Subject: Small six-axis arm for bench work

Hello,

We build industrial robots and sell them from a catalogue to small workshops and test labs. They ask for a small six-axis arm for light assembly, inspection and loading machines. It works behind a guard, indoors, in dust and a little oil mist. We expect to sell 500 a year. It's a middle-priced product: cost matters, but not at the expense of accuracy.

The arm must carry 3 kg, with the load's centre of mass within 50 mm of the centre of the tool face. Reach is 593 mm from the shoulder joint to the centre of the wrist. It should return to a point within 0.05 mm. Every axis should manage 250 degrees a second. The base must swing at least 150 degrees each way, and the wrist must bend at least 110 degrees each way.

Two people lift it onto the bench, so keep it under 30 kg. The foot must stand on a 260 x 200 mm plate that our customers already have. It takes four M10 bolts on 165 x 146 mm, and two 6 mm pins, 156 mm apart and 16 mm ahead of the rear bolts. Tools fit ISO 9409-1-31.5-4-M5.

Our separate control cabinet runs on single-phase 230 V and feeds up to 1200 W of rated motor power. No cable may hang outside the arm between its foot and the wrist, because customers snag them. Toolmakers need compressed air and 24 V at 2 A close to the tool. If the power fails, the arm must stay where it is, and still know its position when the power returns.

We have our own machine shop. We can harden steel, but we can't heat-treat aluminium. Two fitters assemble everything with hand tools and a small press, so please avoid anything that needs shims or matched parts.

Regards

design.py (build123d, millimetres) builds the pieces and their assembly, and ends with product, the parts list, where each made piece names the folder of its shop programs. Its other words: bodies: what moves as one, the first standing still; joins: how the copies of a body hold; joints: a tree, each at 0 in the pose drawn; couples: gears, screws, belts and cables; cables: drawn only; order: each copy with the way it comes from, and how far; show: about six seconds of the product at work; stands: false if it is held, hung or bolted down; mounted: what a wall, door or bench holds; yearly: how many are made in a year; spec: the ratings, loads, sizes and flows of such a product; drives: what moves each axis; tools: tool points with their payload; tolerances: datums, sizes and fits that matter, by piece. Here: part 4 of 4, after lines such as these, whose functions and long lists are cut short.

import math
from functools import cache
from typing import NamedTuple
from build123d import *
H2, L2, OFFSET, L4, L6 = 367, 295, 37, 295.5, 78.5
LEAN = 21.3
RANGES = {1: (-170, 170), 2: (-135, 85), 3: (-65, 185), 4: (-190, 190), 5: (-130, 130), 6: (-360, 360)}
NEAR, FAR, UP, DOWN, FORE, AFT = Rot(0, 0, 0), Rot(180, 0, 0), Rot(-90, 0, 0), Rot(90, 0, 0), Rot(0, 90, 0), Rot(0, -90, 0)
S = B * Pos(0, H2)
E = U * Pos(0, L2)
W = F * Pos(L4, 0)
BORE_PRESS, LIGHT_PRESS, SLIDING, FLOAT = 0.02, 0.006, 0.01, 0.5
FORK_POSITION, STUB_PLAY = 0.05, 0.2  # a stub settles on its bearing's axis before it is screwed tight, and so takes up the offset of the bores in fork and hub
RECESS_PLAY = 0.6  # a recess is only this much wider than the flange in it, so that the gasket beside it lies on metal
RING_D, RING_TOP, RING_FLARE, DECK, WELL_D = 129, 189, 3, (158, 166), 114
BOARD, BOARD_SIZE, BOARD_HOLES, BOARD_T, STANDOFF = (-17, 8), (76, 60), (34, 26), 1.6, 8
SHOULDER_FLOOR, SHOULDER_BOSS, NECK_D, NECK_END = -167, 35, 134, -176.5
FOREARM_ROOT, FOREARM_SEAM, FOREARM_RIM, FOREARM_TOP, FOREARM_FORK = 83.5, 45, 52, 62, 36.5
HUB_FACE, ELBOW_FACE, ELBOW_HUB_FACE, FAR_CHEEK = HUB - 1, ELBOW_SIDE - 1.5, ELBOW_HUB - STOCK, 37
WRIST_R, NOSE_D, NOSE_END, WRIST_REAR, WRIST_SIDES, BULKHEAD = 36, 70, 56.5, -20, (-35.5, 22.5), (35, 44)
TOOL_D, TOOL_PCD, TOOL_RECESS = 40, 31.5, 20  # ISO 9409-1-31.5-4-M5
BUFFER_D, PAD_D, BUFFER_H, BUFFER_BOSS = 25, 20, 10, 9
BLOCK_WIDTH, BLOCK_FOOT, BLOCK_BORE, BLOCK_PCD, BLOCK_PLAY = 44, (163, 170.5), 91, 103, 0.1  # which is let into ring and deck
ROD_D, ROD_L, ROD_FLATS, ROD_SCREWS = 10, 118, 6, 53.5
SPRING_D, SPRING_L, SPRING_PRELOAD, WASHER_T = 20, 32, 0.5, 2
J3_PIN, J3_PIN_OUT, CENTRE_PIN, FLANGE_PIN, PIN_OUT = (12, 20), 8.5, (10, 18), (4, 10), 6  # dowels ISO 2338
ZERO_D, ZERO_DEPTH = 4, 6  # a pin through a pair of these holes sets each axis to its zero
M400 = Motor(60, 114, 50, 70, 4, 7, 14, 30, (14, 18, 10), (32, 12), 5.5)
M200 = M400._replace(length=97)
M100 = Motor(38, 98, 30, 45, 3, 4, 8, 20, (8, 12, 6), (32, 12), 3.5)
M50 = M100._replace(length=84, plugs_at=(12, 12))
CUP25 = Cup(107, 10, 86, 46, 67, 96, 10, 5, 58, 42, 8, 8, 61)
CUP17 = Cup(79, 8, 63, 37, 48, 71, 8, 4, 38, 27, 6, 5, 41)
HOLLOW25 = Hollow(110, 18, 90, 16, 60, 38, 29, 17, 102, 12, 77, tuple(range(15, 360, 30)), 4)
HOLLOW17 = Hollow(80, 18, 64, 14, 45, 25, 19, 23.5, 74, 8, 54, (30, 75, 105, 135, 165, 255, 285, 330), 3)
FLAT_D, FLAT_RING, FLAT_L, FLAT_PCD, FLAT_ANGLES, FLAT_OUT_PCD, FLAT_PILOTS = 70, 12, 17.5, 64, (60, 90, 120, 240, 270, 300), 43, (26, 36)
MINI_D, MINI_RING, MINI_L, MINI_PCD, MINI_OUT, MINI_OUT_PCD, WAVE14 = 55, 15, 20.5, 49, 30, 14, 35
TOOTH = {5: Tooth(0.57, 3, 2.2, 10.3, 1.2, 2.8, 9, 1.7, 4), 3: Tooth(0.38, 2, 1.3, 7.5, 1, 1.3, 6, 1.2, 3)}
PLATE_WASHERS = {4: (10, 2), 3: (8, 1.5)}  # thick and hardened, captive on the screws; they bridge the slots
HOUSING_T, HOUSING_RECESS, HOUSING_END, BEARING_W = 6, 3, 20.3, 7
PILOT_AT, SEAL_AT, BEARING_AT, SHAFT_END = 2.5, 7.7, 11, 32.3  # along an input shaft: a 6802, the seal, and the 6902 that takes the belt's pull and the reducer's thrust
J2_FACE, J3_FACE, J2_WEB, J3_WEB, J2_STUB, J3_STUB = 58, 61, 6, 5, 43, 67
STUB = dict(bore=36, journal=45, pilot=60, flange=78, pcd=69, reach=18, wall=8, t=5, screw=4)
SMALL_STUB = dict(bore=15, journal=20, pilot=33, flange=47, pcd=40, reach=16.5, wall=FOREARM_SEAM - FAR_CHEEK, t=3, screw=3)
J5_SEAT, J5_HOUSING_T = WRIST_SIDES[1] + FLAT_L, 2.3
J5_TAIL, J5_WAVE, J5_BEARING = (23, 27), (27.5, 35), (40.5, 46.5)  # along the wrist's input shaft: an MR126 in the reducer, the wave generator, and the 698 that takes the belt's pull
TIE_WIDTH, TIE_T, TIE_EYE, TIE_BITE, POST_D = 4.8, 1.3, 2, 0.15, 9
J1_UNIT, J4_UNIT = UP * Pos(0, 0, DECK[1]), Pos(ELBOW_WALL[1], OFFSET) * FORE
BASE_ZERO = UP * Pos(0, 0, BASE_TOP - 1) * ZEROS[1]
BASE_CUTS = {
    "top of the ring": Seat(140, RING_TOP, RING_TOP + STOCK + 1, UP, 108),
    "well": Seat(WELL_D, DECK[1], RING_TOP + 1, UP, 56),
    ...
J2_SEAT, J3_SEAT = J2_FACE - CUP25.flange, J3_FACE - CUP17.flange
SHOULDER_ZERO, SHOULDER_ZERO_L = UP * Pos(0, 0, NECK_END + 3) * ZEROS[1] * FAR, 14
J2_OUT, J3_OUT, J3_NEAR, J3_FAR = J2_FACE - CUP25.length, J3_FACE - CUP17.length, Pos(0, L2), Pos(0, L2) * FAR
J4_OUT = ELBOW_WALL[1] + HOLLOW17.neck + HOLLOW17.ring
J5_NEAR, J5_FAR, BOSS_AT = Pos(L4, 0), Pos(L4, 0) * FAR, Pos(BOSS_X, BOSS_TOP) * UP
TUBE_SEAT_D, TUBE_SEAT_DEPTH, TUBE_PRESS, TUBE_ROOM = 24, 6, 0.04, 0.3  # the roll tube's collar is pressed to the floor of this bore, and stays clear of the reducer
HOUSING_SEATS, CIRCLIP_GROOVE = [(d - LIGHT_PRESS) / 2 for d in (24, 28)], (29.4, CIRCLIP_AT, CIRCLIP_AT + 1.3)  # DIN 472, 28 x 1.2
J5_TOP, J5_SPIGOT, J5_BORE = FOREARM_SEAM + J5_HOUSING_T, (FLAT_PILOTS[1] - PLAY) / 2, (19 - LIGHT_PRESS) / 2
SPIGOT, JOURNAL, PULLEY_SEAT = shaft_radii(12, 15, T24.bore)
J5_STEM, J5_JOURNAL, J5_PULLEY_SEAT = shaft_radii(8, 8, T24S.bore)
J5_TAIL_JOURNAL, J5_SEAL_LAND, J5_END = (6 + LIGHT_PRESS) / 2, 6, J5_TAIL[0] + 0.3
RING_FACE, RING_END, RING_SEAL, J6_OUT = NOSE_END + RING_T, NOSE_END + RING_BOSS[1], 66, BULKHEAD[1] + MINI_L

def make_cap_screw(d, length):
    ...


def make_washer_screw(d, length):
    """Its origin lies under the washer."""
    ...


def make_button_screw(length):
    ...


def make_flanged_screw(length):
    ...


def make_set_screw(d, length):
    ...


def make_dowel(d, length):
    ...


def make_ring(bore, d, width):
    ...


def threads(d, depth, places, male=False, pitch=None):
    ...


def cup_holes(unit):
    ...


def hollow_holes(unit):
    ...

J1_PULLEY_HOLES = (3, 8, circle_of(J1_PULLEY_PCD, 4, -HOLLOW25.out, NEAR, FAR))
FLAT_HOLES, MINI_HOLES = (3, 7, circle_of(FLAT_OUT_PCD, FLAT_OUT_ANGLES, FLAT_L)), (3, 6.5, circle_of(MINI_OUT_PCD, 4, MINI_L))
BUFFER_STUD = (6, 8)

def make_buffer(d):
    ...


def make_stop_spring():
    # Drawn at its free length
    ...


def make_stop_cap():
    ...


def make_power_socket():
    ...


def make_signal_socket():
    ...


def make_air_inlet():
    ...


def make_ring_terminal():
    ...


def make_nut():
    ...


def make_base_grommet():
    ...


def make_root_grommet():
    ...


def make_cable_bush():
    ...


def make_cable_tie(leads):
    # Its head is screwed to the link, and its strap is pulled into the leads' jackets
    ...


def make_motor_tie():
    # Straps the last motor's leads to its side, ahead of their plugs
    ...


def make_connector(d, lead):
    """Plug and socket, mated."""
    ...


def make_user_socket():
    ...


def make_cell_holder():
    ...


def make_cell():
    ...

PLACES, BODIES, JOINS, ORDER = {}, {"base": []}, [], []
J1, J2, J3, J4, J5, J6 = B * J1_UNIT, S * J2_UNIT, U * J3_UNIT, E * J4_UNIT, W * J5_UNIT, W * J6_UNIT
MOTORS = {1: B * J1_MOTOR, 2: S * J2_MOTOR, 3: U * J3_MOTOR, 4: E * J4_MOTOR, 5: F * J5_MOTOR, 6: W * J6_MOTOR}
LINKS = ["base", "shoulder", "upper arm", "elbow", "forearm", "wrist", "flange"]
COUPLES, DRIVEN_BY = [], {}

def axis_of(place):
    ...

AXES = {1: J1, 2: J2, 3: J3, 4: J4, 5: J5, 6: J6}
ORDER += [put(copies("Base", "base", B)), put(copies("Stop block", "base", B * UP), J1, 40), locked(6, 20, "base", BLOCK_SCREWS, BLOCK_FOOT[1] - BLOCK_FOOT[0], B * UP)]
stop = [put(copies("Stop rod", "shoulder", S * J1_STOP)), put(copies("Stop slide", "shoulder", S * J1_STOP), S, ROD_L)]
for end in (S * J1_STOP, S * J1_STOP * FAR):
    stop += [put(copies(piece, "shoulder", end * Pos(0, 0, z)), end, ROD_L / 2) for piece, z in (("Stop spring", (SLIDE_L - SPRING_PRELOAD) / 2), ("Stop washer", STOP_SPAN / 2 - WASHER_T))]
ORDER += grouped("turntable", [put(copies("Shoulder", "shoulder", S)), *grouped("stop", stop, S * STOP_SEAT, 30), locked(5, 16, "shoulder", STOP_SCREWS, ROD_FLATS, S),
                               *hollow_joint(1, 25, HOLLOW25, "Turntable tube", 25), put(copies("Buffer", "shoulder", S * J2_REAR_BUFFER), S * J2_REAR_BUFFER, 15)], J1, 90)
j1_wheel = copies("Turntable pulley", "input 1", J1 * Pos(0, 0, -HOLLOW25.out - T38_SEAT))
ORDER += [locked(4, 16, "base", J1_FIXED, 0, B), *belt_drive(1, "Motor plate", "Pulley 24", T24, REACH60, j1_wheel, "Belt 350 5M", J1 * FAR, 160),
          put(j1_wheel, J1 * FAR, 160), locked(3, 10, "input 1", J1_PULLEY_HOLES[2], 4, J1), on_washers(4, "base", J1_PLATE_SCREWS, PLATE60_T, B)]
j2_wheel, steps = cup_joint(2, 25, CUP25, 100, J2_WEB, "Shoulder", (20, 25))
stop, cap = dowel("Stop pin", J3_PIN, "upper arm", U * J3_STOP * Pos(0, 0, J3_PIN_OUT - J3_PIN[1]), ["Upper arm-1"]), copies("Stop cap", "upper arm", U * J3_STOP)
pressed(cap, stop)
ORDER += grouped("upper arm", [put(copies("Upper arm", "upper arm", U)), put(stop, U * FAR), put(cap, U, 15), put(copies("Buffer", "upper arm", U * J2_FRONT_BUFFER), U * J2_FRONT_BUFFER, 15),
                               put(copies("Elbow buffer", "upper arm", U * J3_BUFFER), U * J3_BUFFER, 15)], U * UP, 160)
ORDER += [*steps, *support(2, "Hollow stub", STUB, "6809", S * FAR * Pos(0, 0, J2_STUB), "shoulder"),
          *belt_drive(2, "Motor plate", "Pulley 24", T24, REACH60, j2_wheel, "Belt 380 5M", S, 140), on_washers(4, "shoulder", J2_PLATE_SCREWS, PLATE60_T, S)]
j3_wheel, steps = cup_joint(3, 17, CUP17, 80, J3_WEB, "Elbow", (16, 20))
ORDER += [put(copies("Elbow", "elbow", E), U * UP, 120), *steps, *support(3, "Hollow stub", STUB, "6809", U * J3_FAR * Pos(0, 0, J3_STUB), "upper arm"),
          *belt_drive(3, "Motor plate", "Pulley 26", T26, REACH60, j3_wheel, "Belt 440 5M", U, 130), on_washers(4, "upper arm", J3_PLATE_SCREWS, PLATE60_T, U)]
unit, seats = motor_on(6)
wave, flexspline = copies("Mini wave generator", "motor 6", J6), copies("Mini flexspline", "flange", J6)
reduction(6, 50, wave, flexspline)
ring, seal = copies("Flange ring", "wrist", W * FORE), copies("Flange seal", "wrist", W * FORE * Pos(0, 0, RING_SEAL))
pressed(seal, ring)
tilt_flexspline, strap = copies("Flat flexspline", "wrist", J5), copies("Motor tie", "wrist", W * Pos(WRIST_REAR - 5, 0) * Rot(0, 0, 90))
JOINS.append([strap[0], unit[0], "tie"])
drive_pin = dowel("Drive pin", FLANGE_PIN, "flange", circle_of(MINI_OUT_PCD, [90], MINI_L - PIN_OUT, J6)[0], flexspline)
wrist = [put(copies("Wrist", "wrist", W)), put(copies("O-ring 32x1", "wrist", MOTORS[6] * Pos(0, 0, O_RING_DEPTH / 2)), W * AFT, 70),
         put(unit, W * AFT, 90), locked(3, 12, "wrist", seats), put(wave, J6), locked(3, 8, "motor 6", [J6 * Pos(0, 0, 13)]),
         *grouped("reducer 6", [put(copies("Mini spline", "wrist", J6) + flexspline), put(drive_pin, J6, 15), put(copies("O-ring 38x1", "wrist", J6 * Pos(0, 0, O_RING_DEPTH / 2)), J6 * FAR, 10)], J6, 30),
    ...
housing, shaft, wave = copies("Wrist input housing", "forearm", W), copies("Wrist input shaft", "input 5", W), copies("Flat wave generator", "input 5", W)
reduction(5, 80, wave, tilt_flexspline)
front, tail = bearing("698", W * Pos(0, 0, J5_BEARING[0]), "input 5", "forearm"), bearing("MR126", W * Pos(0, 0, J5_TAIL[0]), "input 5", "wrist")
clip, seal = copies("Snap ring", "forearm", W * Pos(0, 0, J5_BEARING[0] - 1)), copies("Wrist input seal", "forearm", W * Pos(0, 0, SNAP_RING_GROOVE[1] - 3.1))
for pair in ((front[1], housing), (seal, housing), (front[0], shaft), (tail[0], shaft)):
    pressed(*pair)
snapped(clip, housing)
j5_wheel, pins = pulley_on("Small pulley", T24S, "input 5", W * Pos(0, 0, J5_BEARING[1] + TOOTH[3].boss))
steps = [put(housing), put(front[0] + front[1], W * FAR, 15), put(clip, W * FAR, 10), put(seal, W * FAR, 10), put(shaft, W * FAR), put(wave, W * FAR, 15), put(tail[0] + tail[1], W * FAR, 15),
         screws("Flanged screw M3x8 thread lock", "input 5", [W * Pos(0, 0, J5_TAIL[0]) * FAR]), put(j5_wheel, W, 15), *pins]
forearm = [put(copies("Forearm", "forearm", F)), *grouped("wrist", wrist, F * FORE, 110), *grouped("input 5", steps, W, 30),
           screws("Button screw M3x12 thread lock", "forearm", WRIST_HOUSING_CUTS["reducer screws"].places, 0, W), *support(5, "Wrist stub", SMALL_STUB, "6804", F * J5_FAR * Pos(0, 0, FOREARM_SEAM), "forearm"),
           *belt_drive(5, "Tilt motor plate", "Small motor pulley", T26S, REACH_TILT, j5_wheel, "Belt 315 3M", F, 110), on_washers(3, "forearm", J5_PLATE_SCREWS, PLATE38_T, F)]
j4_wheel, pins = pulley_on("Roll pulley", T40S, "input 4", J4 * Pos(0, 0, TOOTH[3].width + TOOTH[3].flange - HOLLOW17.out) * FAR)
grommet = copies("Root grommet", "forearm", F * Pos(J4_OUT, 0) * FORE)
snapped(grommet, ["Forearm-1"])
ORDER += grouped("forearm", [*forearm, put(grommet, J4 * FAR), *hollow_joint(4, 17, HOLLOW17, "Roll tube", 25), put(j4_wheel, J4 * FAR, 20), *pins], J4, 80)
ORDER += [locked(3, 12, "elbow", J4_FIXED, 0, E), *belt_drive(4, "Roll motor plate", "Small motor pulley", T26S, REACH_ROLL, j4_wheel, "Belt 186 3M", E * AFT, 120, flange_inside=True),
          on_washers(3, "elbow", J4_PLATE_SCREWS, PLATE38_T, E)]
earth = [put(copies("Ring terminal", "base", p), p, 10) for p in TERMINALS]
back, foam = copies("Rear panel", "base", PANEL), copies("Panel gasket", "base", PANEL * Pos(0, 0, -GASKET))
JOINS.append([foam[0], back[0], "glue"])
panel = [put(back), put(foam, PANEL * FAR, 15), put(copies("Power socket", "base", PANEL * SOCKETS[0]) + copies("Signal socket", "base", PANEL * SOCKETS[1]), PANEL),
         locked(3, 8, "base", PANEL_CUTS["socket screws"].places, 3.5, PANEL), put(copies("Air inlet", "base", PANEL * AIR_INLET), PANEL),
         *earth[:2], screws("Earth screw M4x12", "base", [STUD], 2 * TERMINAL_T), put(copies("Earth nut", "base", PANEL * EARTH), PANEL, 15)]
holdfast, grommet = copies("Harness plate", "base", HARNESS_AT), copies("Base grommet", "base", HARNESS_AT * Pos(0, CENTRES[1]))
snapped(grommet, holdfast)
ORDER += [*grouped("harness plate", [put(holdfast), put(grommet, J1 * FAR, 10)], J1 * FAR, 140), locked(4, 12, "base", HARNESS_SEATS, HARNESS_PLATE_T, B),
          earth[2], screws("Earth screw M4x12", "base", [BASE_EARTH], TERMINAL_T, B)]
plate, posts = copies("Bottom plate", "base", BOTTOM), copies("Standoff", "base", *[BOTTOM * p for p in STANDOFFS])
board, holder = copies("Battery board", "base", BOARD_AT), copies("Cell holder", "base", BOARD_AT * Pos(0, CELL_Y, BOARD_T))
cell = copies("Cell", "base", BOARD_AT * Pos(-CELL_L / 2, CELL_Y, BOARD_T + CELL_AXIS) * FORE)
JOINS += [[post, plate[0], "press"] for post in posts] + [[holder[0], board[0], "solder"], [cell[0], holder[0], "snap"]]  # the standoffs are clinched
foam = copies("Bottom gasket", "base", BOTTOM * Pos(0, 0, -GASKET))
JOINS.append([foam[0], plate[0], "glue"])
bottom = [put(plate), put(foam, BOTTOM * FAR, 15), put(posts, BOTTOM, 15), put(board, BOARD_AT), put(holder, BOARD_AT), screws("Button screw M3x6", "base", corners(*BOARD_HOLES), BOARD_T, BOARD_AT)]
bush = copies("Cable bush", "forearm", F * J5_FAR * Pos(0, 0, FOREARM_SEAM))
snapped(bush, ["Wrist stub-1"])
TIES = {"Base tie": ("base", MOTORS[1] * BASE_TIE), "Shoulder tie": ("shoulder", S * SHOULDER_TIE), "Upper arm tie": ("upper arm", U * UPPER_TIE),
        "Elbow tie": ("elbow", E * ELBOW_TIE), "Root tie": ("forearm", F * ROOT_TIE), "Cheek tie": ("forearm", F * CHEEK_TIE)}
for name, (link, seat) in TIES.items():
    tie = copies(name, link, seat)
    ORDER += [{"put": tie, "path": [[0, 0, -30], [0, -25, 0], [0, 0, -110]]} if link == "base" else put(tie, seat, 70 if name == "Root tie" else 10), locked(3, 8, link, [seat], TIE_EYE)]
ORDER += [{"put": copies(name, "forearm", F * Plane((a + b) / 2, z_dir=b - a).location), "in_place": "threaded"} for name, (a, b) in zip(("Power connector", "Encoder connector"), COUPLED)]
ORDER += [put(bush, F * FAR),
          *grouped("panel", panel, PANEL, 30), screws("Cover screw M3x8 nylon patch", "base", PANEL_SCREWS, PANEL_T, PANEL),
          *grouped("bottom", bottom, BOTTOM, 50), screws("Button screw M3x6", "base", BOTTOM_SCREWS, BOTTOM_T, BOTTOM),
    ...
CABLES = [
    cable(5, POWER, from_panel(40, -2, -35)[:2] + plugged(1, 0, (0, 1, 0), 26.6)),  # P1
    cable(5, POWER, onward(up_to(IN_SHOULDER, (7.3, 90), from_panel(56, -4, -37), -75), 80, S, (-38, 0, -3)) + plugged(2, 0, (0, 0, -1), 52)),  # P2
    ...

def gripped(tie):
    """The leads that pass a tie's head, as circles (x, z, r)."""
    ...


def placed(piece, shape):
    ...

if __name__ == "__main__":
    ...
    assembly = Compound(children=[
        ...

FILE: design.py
        *placed("Elbow buffer", make_buffer(PAD_D)),  # Elbow buffer
        *placed("Stop cap", make_stop_cap()),  # Stop cap
        *placed("Stop spring", make_stop_spring()),  # Stop spring
        *placed("Stop washer", make_ring(ROD_D + 0.5, SPRING_D, WASHER_T)),  # Stop washer
        *placed("Stop pin 12x20", make_dowel(*J3_PIN)),  # Stop pin 12x20
        *placed("Centre pin 10x18", make_dowel(*CENTRE_PIN)),  # Centre pin 10x18
        *placed("Drive pin 4x10", make_dowel(*FLANGE_PIN)),  # Drive pin 4x10
        *placed("Power socket", make_power_socket()),  # Power socket
        *placed("Signal socket", make_signal_socket()),  # Signal socket
        *placed("Air inlet", make_air_inlet()),  # Air inlet
        *placed("User socket", make_user_socket()),  # User socket
        *placed("Cell holder", make_cell_holder()),  # Cell holder
        *placed("Cell", make_cell()),  # Cell
        *placed("Cable bush", make_cable_bush()),  # Cable bush
        *placed("Base grommet", make_base_grommet()),  # Base grommet
        *placed("Root grommet", make_root_grommet()),  # Root grommet
        *placed("Base tie", make_cable_tie(gripped("Base tie"))),  # Base tie
        *placed("Shoulder tie", make_cable_tie(gripped("Shoulder tie"))),  # Shoulder tie
        *placed("Upper arm tie", make_cable_tie(gripped("Upper arm tie"))),  # Upper arm tie
        *placed("Elbow tie", make_cable_tie(gripped("Elbow tie"))),  # Elbow tie
        *placed("Root tie", make_cable_tie(gripped("Root tie"))),  # Root tie
        *placed("Cheek tie", make_cable_tie(gripped("Cheek tie"))),  # Cheek tie
        *placed("Motor tie", make_motor_tie()),  # Motor tie
        *placed("Power connector", make_connector(8, 4)),  # Power connector
        *placed("Encoder connector", make_connector(6.5, 3)),  # Encoder connector
        *placed("Ring terminal", make_ring_terminal()),  # Ring terminal
        *placed("Earth nut", make_nut()),  # Earth nut
        *placed("Standoff", make_ring(3, 4.2, STANDOFF)),  # Standoff
        *placed("Screw M3x8 thread lock", make_cap_screw(3, 8)),  # Screw M3x8 thread lock
        *placed("Screw M3x10 thread lock", make_cap_screw(3, 10)),  # Screw M3x10 thread lock
        *placed("Screw M3x12 thread lock", make_cap_screw(3, 12)),  # Screw M3x12 thread lock
        *placed("Screw M3x16 thread lock", make_cap_screw(3, 16)),  # Screw M3x16 thread lock
        *placed("Screw M3x20 thread lock", make_cap_screw(3, 20)),  # Screw M3x20 thread lock
        *placed("Screw M3x25 thread lock", make_cap_screw(3, 25)),  # Screw M3x25 thread lock
        *placed("Screw M4x12 thread lock", make_cap_screw(4, 12)),  # Screw M4x12 thread lock
        *placed("Screw M4x16 thread lock", make_cap_screw(4, 16)),  # Screw M4x16 thread lock
        *placed("Screw M4x20 thread lock", make_cap_screw(4, 20)),  # Screw M4x20 thread lock
        *placed("Screw M4x25 thread lock", make_cap_screw(4, 25)),  # Screw M4x25 thread lock
        *placed("Screw M5x16 thread lock", make_cap_screw(5, 16)),  # Screw M5x16 thread lock
        *placed("Screw M5x25 thread lock", make_cap_screw(5, 25)),  # Screw M5x25 thread lock
        *placed("Screw M6x20 thread lock", make_cap_screw(6, 20)),  # Screw M6x20 thread lock
        *placed("Screw M8x20 thread lock", make_cap_screw(8, 20)),  # Screw M8x20 thread lock
        *placed("Washer screw M3x12 thread lock", make_washer_screw(3, 12)),  # Washer screw M3x12 thread lock
        *placed("Washer screw M4x16 thread lock", make_washer_screw(4, 16)),  # Washer screw M4x16 thread lock
        *placed("Cover screw M3x8 nylon patch", make_cap_screw(3, 8)),  # Cover screw M3x8 nylon patch
        *placed("Cover screw M3x16 nylon patch", make_cap_screw(3, 16)),  # Cover screw M3x16 nylon patch
        *placed("Earth screw M4x12", make_cap_screw(4, 12)),  # Earth screw M4x12
        *placed("Button screw M3x6", make_button_screw(6)),  # Button screw M3x6
        *placed("Flanged screw M3x8 thread lock", make_flanged_screw(8)),  # Flanged screw M3x8 thread lock
        *placed("Button screw M3x12 thread lock", make_button_screw(12)),  # Button screw M3x12 thread lock
        *placed("Set screw M3x4 thread lock", make_set_screw(3, 4)),  # Set screw M3x4 thread lock
        *placed("Set screw M3x5 thread lock", make_set_screw(3, 5)),  # Set screw M3x5 thread lock
        *placed("Set screw M4x8 thread lock", make_set_screw(4, 8)),  # Set screw M4x8 thread lock
    ])

WHITE, BLACK, STEEL, ALUMINIUM = "#f1f1ef paint", "blackened steel", "steel", "anodised aluminium"


def made(material, finish, *names):
    return {name: {"folder": name.lower().replace(" ", "_"), "material": material, "finish": finish} for name in names}


def unit_of(name, *parts):
    return {piece: {"bought": name, "material": "steel", "finish": finish, "grams": grams, **({"threads": threads(*holes[0])} if holes else {})} for piece, finish, grams, *holes in parts}


def servo(motor, watts, torque, brake, rpm, grams):
    name = f"AC servo motor {watts} W 200 V, {torque} N m rated, {3 * torque:.2f} N m peak, {rpm} rpm at most, with shaft seal, 24 V brake {brake} N m and 17-bit multi-turn absolute encoder"
    return unit_of(name, (f"Motor {watts} W", "black paint", 0.85 * grams), (f"Rotor {watts} W", STEEL, 0.15 * grams, (motor.screw, 8, [Pos(0, 0, motor.out)])))


def part(name, material, finish, grams, **more):
    return {"bought": name, "material": material, "finish": finish, "grams": grams, **more}


def standard(piece):
    kind = {"Button": "ISO7380", "Set": "ISO4026"}.get(piece.split()[0], "ISO4762")
    return {"bought": f"{kind} {next(word for word in piece.split() if word[0] == 'M')}", "finish": "stainless steel" if piece.startswith(("Cover", "Earth")) else BLACK}


def hinge(name, on, moves, place, **more):
    return {"name": name, "type": "hinge", "on": on, "moves": moves, "at": list(place.position), "axis": axis_of(place), **more}


def in_line(axis, *rounds, position=0.02):
    """Bores or journals (diameter, z, fit) that are finished in one set-up."""
    return [{"at": list((axis * Pos(d / 2, 0, z)).position), "size": fit, "position": position} for d, z, fit in rounds]


def across_fork(axis, *rounds):
    """Those in the cheeks of a fork, or in the hub between them."""
    return in_line(axis, *rounds, position=FORK_POSITION)


def concentric(axis, *rounds, cut="ground"):
    """Those that centre a wave generator in its reducer."""
    return in_line(axis, *rounds, position={"ground": 0.01, "bored": 0.015, "turned": 0.02}[cut])


def fitted(axis, *rounds):
    return [{"at": list((axis * Pos(d / 2, 0, z)).position), "size": fit} for d, z, fit in rounds]


def faces_within(band, *points):
    return [{"at": list(p), "place": band} for p in points]


def toleranced(*features):
    return {"general": "ISO 2768-mK", "features": [feature for some in features for feature in some]}


JOINT_AT = {1: J1 * Pos(0, 0, 22), 2: S, 3: E, 4: J4 * Pos(0, 0, 20), 5: W, 6: J6 * Pos(0, 0, 15)}
RATINGS = {1: (51, 127, 250), 2: (87, 204, 300), 3: (29, 56, 520), 4: (14, 34, 500), 5: (5.4, 16, 530), 6: (3.7, 12, 840)}  # N m lasting and peak that the reducers bear, degrees a second

product = {
    "name": "Six-axis industrial robot arm, 3 kg, 593 mm",
    "yearly": 500,
    "pieces": {
        **made("aluminium A356", WHITE, "Base", "Shoulder", "Upper arm", "Elbow", "Forearm", "Wrist"),  # the joints hold in the metal as cast; a foundry's T6 adds margin
        **made("ABS", WHITE, "Shoulder cover", "Far shoulder cover", "Upper arm cover", "Far upper arm cover", "Forearm cover", "Far forearm cover", "Elbow cover", "Wrist cap"),
        **made("foam", "#f1f1ef plastic", "Shoulder gasket", "Upper arm gasket", "Forearm gasket", "Elbow gasket", "Wrist gasket", "Hatch gasket", "Panel gasket", "Bottom gasket"),
        **made("aluminium 5052-H32", WHITE, "Hatch", "Rear panel", "Bottom plate"),
        **made("aluminium 6061-T6", "aluminium", "Motor plate", "Roll motor plate", "Tilt motor plate"),
        **made("aluminium 6061-T6", ALUMINIUM, "Shoulder input housing", "Elbow input housing", "Wrist input housing"),
        **made("aluminium 6061-T6", ALUMINIUM, "Pulley 24", "Pulley 26", "Turntable pulley", "Small pulley", "Small motor pulley", "Roll pulley", "Roll tube"),
        **made("steel C45", BLACK, "Flange ring", "Tool flange", "Hollow stub", "Wrist stub", "Input shaft", "Wrist input shaft", "Shaft spacer"),
        **made("acetal (POM)", "#f1f1ef plastic", "Turntable tube", "Socket cap"),
        **made("steel DC01", "zinc steel", "Harness plate"),
        **made("FR4", "green plastic", "Battery board"),
        **made("structural steel S355", "zinc steel", "Shoulder pressure ring", "Elbow pressure ring"),
        **made("alloy steel 42CrMo4", WHITE, "Stop block"), **made("alloy steel 42CrMo4", BLACK, "Stop slide", "Stop rod"),
        **servo(M400, 400, 1.27, 1.27, 6500, 1700), **servo(M200, 200, 0.64, 1.27, 6500, 1300), **servo(M100, 100, 0.32, 0.38, 6500, 680), **servo(M50, 50, 0.16, 0.38, 7000, 530),
        **unit_of("strain wave reducer size 25, 50:1, hollow shaft unit with crossed-roller bearing", ("Hollow spline 25", STEEL, 850, hollow_holes(HOLLOW25)), ("Hollow flexspline 25", STEEL, 750), ("Hollow wave generator 25", STEEL, 500, J1_PULLEY_HOLES)),
        **unit_of("strain wave reducer size 25, 100:1, cup unit with crossed-roller bearing", ("Circular spline 25", STEEL, 850), ("Flexspline 25", STEEL, 430, cup_holes(CUP25)), ("Wave generator 25", STEEL, 220)),
        **unit_of("strain wave reducer size 17, 80:1, cup unit with crossed-roller bearing", ("Circular spline 17", STEEL, 400), ("Flexspline 17", STEEL, 180, cup_holes(CUP17)), ("Wave generator 17", STEEL, 100)),
        **unit_of("strain wave reducer size 17, 50:1, hollow shaft unit with crossed-roller bearing", ("Hollow spline 17", STEEL, 420, hollow_holes(HOLLOW17)), ("Hollow flexspline 17", STEEL, 370), ("Hollow wave generator 17", STEEL, 210)),
        **unit_of("strain wave reducer size 14, 80:1, flat unit with crossed-roller bearing", ("Flat spline", STEEL, 120, FLAT_HOLES), ("Flat flexspline", STEEL, 165), ("Flat wave generator", STEEL, 45)),
        **unit_of("strain wave reducer size 14, 50:1, short cup unit with crossed-roller bearing", ("Mini spline", STEEL, 170), ("Mini flexspline", STEEL, 50, MINI_HOLES), ("Mini wave generator", STEEL, 60)),
        **unit_of("ball bearing 6809-2RS, 45 x 58 x 7", ("Bearing 6809 inner", STEEL, 15), ("Bearing 6809 outer", STEEL, 25)),
        **unit_of("ball bearing MR126-2RS, 6 x 12 x 4", ("Bearing MR126 inner", STEEL, 0.6), ("Bearing MR126 outer", STEEL, 1.1)),
        # Bearings are sealed; their single balls, like the reducers' teeth and rollers, are left out
        **{f"Bearing {size} {ring}": {"bought": f"BEARING {size}"} for size in (698, 6802, 6804, 6902) for ring in ("inner", "outer")},
        "O-ring 25": {"bought": "ORING 71x1.5"}, "O-ring 17": {"bought": "ORING 52x1.5"}, **{f"O-ring {bore}x1": {"bought": f"ORING {bore}x1"} for bore in (32, 36, 38)},
        "Input seal": part("shaft lip seal 18 x 24 x 3", "rubber NBR", "black rubber", 2), "Flange seal": part("shaft lip seal 40 x 50 x 4", "rubber NBR", "black rubber", 5),
        "Wrist input seal": part("shaft lip seal 12 x 19 x 3", "rubber NBR", "black rubber", 1.5),
        "Circlip": part("circlip for bores DIN 472, 28 x 1.2", "spring steel", BLACK, 1.8, flexible=True),
        "Snap ring": part("snap ring for bores SB 19, a circlip without lugs", "spring steel", BLACK, 0.7, flexible=True),
        **{f"Belt {size[3:]} {size[:2]}": part(f"toothed belt HTD {size}, {size[0]} mm pitch, {TOOTH[int(size[0])].belt} wide", "rubber CR", "black rubber", grams) for size, grams in (("5M-350", 13), ("5M-380", 14), ("5M-440", 16), ("3M-186", 3), ("3M-315", 5))},
        **{name: part(f"urethane stop buffer {d} x {BUFFER_H} on a steel plate with M6 stud, thread lock", "TPU", "#dcdcda plastic", grams, threads=threads(*BUFFER_STUD, [NEAR], True))
           for name, d, grams in (("Buffer", BUFFER_D, 13), ("Elbow buffer", PAD_D, 9))},
        "Stop spring": part(f"urethane compression spring {SPRING_D} x {SPRING_L} for a {ROD_D} mm rod, 95 Shore A", "TPU", "#dcdcda plastic", 9),
        "Stop washer": {"bought": f"ISO7089 M{ROD_D}", "finish": "zinc steel"},
        "Stop cap": part("urethane cap 20 x 10 for a 12 mm pin", "TPU", "#dcdcda plastic", 2.6),
        **{piece: {"bought": f"ISO2338 {piece.split()[-1]}"} for piece in PLACES if " pin " in piece},
        "Power socket": part("keyed circular panel socket, shell 38, 30 pins, 250 V 13 A", "aluminium", "dark grey paint", 70),
        "Signal socket": part("keyed circular panel socket, shell 28, 24 female contacts, screened, 60 V 3 A", "aluminium", "dark grey paint", 40),
        "Air inlet": part("push-in bulkhead union M10 x 1 for 4 mm tube", "brass", "chrome", 9, threads=threads(10, 8, [NEAR], True)),
        "User socket": part("keyed M16 panel socket, 8 pins 24 V 2 A and one air way", "brass", "chrome", 22, threads=threads(16, 11, [NEAR], True) + threads(16, 9, [Pos(0, 0, 12)], True, 1)),
        "Cell holder": part("AA cell holder with spring clips and solder pins", "PP", "black plastic", 5),
        "Cell": part("primary cell ER14505, AA size, 3.6 V", "steel", "#6a3fa0 plastic", 19),
        "Cable bush": part("split nylon snap bush for a 15 mm hole", "PA6", "black plastic", 0.8, flexible=True),
        "Base grommet": part("split rubber grommet 22 x 28 x 34", "rubber EPDM", "black rubber", 4),
        "Root grommet": part("split rubber sleeve grommet for an 18 mm hole", "rubber EPDM", "black rubber", 1),
        **{name: part(f"screw-mount cable tie {TIE_WIDTH} wide, pulled tight and cut off ({name.lower()})", "PA6", "black plastic", 1) for name in TIES},
        "Motor tie": part("cable tie 3.6 x 200, pulled tight and cut off", "PA6", "black plastic", 0.7),
        "Power connector": part("keyed in-line connector, 6 poles, 250 V 3 A", "PBT-GF30", "black plastic", 2),
        "Encoder connector": part("keyed in-line connector, 5 poles and screen, 30 V 1 A", "PBT-GF30", "black plastic", 1.5),
        "Ring terminal": part("crimp ring terminal M4, 1.5 mm2", "copper", "steel", 0.7),
        "Earth nut": {"bought": "ISO4032 M4", "finish": "stainless steel"},
        "Standoff": {"bought": "STANDOFF M3x8"},
        **{piece: standard(piece) for piece in PLACES if "screw" in piece.lower() and not piece.startswith(("Flanged", "Washer"))},
        **{f"Washer screw M{d}x{4 * d} thread lock": part(f"socket cap screw M{d} x {4 * d}, 8.8, with captive hardened washer {washer} x {t}", "steel", BLACK, grams, threads=threads(d, 4 * d - t, [NEAR], True))
           for (d, (washer, t)), grams in zip(PLATE_WASHERS.items(), (3.2, 1.5))},
        "Flanged screw M3x8 thread lock": part("button head screw with flange ISO 7380-2, M3 x 8", "steel", BLACK, 0.6, threads=threads(3, 8, [NEAR], True)),
    },
    "bodies": BODIES,
    "joins": JOINS,
    "joints": [
        *[hinge(f"axis {k}", LINKS[k - 1], LINKS[k], JOINT_AT[k], range=[q - LEAN * (k == 2) for q in RANGES[k]]) for k in RANGES],
        *[hinge(f"input {k}", LINKS[k - 1], f"input {k}", AXES[k]) for k in range(1, 6)],
        *[hinge(f"motor {k}", LINKS[k - 1], f"motor {k}", MOTORS[k]) for k in MOTORS],
    ],
    "couples": COUPLES,
    "drives": [{"joint": f"axis {k}", "by": DRIVEN_BY[k], "rated": rated, "peak": peak, "speed": speed, "brake": True} for k, (rated, peak, speed) in RATINGS.items()],
    "tools": [{"on": "Tool flange-1", "at": list((W * Pos(L6, 0)).position), "payload_kg": 3}],
    # Supply, all from the cabinet, which holds the breaker and the fuses. Power socket: 18 pins for the phases of its six servo drives (200 V, 8.5 A peak at most),
    # 6 for the brakes (24 V 0.4 A), 2 for their return and 4 for earth; leads P1 to P6 take phases, brake and earth to the motors.
    # The cabinet's two-channel stop circuit switches off the drives and drops the brakes. Panel and base have earth screws; each other link is earthed by the motor that it carries.
    # Signal socket: 5 V 0.8 A and six serial pairs, by the signal lead to the battery board, and from there by leads E1 to E6 to the encoders; the board adds 3.6 V from the cell.
    # These leads are screened; the board joins their screens, apart from 0 V, to the signal socket's shell and to the base.
    # The user lead (24 V 2 A, 8 more pins of that socket) and the air tube (6 bar) run from the rear panel to the socket on the forearm.
    # The harness is robot cable for 400 degrees of twist a metre. It is tied to each link, and twists between the ties; every lead passes the tie behind a joint before it goes to its plug. Its plugs, tape and sleeves are left out
    "cables": CABLES,
    "order": ORDER,  # the harness is threaded before its grommets go in and its ties are pulled tight
    "show": [
        {"move": {"axis 1": -50, "axis 2": -65, "axis 3": -5, "axis 5": -41}, "seconds": 1.2},
        {"move": {"axis 2": -82, "axis 3": 2, "axis 5": -31, "axis 6": 90}, "seconds": 0.6},
        {"move": {"axis 2": -30, "axis 3": 10, "axis 5": -60}, "seconds": 0.7},
        {"move": {"axis 1": 125, "axis 3": 35, "axis 4": 120, "axis 5": 60, "axis 6": -280}, "seconds": 1.5},
        {"move": {"axis 2": -75, "axis 3": 0, "axis 4": 0, "axis 5": -36, "axis 6": 0}, "seconds": 1},
        {"move": {"axis 1": 0, "axis 2": 0, "axis 5": 0}, "seconds": 1.3},
    ],
    "stands": False,
    "mounted": ["Base-1"],
    "tolerances": {
        "Base": toleranced(in_line(J1_UNIT, (HOLLOW25.pilot, -3, "H7"), position=0.05), in_line(BASE_ZERO, (ZERO_D, -3, "H7"), position=0.05), *[in_line(p, (6, -6, "H7"), position=0.05) for p in BASE_CUTS["floor pins"].places],
                           faces_within(0.05, *[(WELL_D / 2, RING_TOP - 4, side * (BLOCK_WIDTH / 2 + BLOCK_PLAY)) for side in (-1, 1)])),
        "Shoulder": toleranced(across_fork(NEAR, (CUP25.body, J2_SEAT - 5, "H7"), (STUB["pilot"], 4 - J2_STUB, "H7")), fitted(NEAR, (CUP25.d + RECESS_PLAY, J2_SEAT + 2, "H11")),
                               in_line(DOWN, (HOLLOW25.d, 4 - SHOULDER_FLOOR, "H7"), position=0.05), in_line(SHOULDER_ZERO, (ZERO_D, -6, "H7"), position=0.05)),
        "Upper arm": toleranced(across_fork(NEAR, (CENTRE_PIN[0], J2_OUT - 3, "H7"), (58 - BORE_PRESS, 3 - HUB_FACE, "JS6")), across_fork(J3_NEAR, (CUP17.body, J3_SEAT - 3, "H7"), (STUB["pilot"], 4 - J3_STUB, "H7")),
                                fitted(J3_NEAR, (CUP17.d + RECESS_PLAY, J3_SEAT + 3, "H11"), (STUB["flange"] + RECESS_PLAY, -J3_STUB - 1, "H11"))),
        "Elbow": toleranced(in_line(NEAR, (CENTRE_PIN[0], J3_OUT - 3, "H7"), (58 - BORE_PRESS, 3 - ELBOW_HUB_FACE, "JS6")), in_line(J4_UNIT, (HOLLOW17.pilot, -3, "H7"))),

        "Forearm": toleranced(across_fork(J5_NEAR, (FLAT_PILOTS[1], FOREARM_SEAM - 2, "H7"), (SMALL_STUB["pilot"], 4 - FOREARM_SEAM, "H7")), in_line(FORE, (HOLLOW17.d, J4_OUT - 1, "H7"), (TUBE_SEAT_D, J4_OUT + 3, "H7"), position=0.05),
                              faces_within(0.03, (L4, 23, J5_SEAT)), faces_within(0.1, (L4, 23, -FAR_CHEEK))),
        "Wrist": toleranced(in_line(NEAR, (FLAT_PILOTS[0], WRIST_SIDES[1] - 1, "H7"), (32 - BORE_PRESS, WRIST_SIDES[0] + 3, "JS6")),
                            concentric(FORE, (M50.pilot, BULKHEAD[0] + 3, "H6"), (MINI_D, BULKHEAD[1] + 5, "H6"), cut="bored")),
        **{piece: toleranced(fitted(NEAR, (size["journal"] - SLIDING, 3 - size["reach"], "js5"), (size["pilot"] - STUB_PLAY, -4, "js8"), (size["flange"], 1, "h11"))) for piece, size in (("Hollow stub", STUB), ("Wrist stub", SMALL_STUB))},
        "Input shaft": toleranced(concentric(Rot(0, 0, 180), (2 * SPIGOT, -4, "js5"), (2 * JOURNAL, PILOT_AT + 2, "js5"), (2 * JOURNAL, BEARING_AT + 3, "js5"))),
        "Wrist input shaft": toleranced(concentric(Rot(0, 0, 180), (2 * J5_STEM, J5_WAVE[1] - 3, "js5"), (2 * J5_JOURNAL, J5_BEARING[0] + 3, "js5"), (2 * J5_TAIL_JOURNAL, J5_TAIL[0] + 2, "js5"))),
        **{f"{joint} input housing": toleranced(concentric(NEAR, (unit.pilot, HOUSING_RECESS / 2, "H6"), (2 * HOUSING_SEATS[0], PILOT_AT + 3, "JS6"), cut="bored"), in_line(NEAR, (2 * HOUSING_SEATS[1], BEARING_AT + 3, "JS6")),
                                                fitted(NEAR, (unit.d, HOUSING_T / 2, "h11"))) for joint, unit in (("Shoulder", CUP25), ("Elbow", CUP17))},
        "Wrist input housing": toleranced(concentric(NEAR, (2 * J5_SPIGOT, J5_SEAT, "js6"), (2 * J5_BORE, J5_BEARING[0] + 3, "JS6"), cut="turned")),
        "Roll tube": toleranced(fitted(NEAR, (TUBE_SEAT_D + TUBE_PRESS, 3, "js7"))),
        "Stop block": toleranced(faces_within(0.05, *[(WELL_D / 2, side * BLOCK_WIDTH / 2, RING_TOP - 4) for side in (-1, 1)])),
        "Tool flange": toleranced(fitted(NEAR, (TOOL_RECESS, L6 - 3, "H7"), (TOOL_D, L6 - 3, "h8")), [{"at": [0, TOOL_PCD / 2, L6 - 3], "size": "H7", "position": 0.05}],
                                  faces_within(0.02, *[(side * FLANGE_PIN[0] / 2, MINI_OUT_PCD / 2, J6_OUT + 2) for side in (-1, 1)])),
    },
    "spec": {"grams": 27000, "volts": 230, "watts": 1200, "mates": [["Tool flange-1", f"PCD {TOOL_PCD}"]]},
}
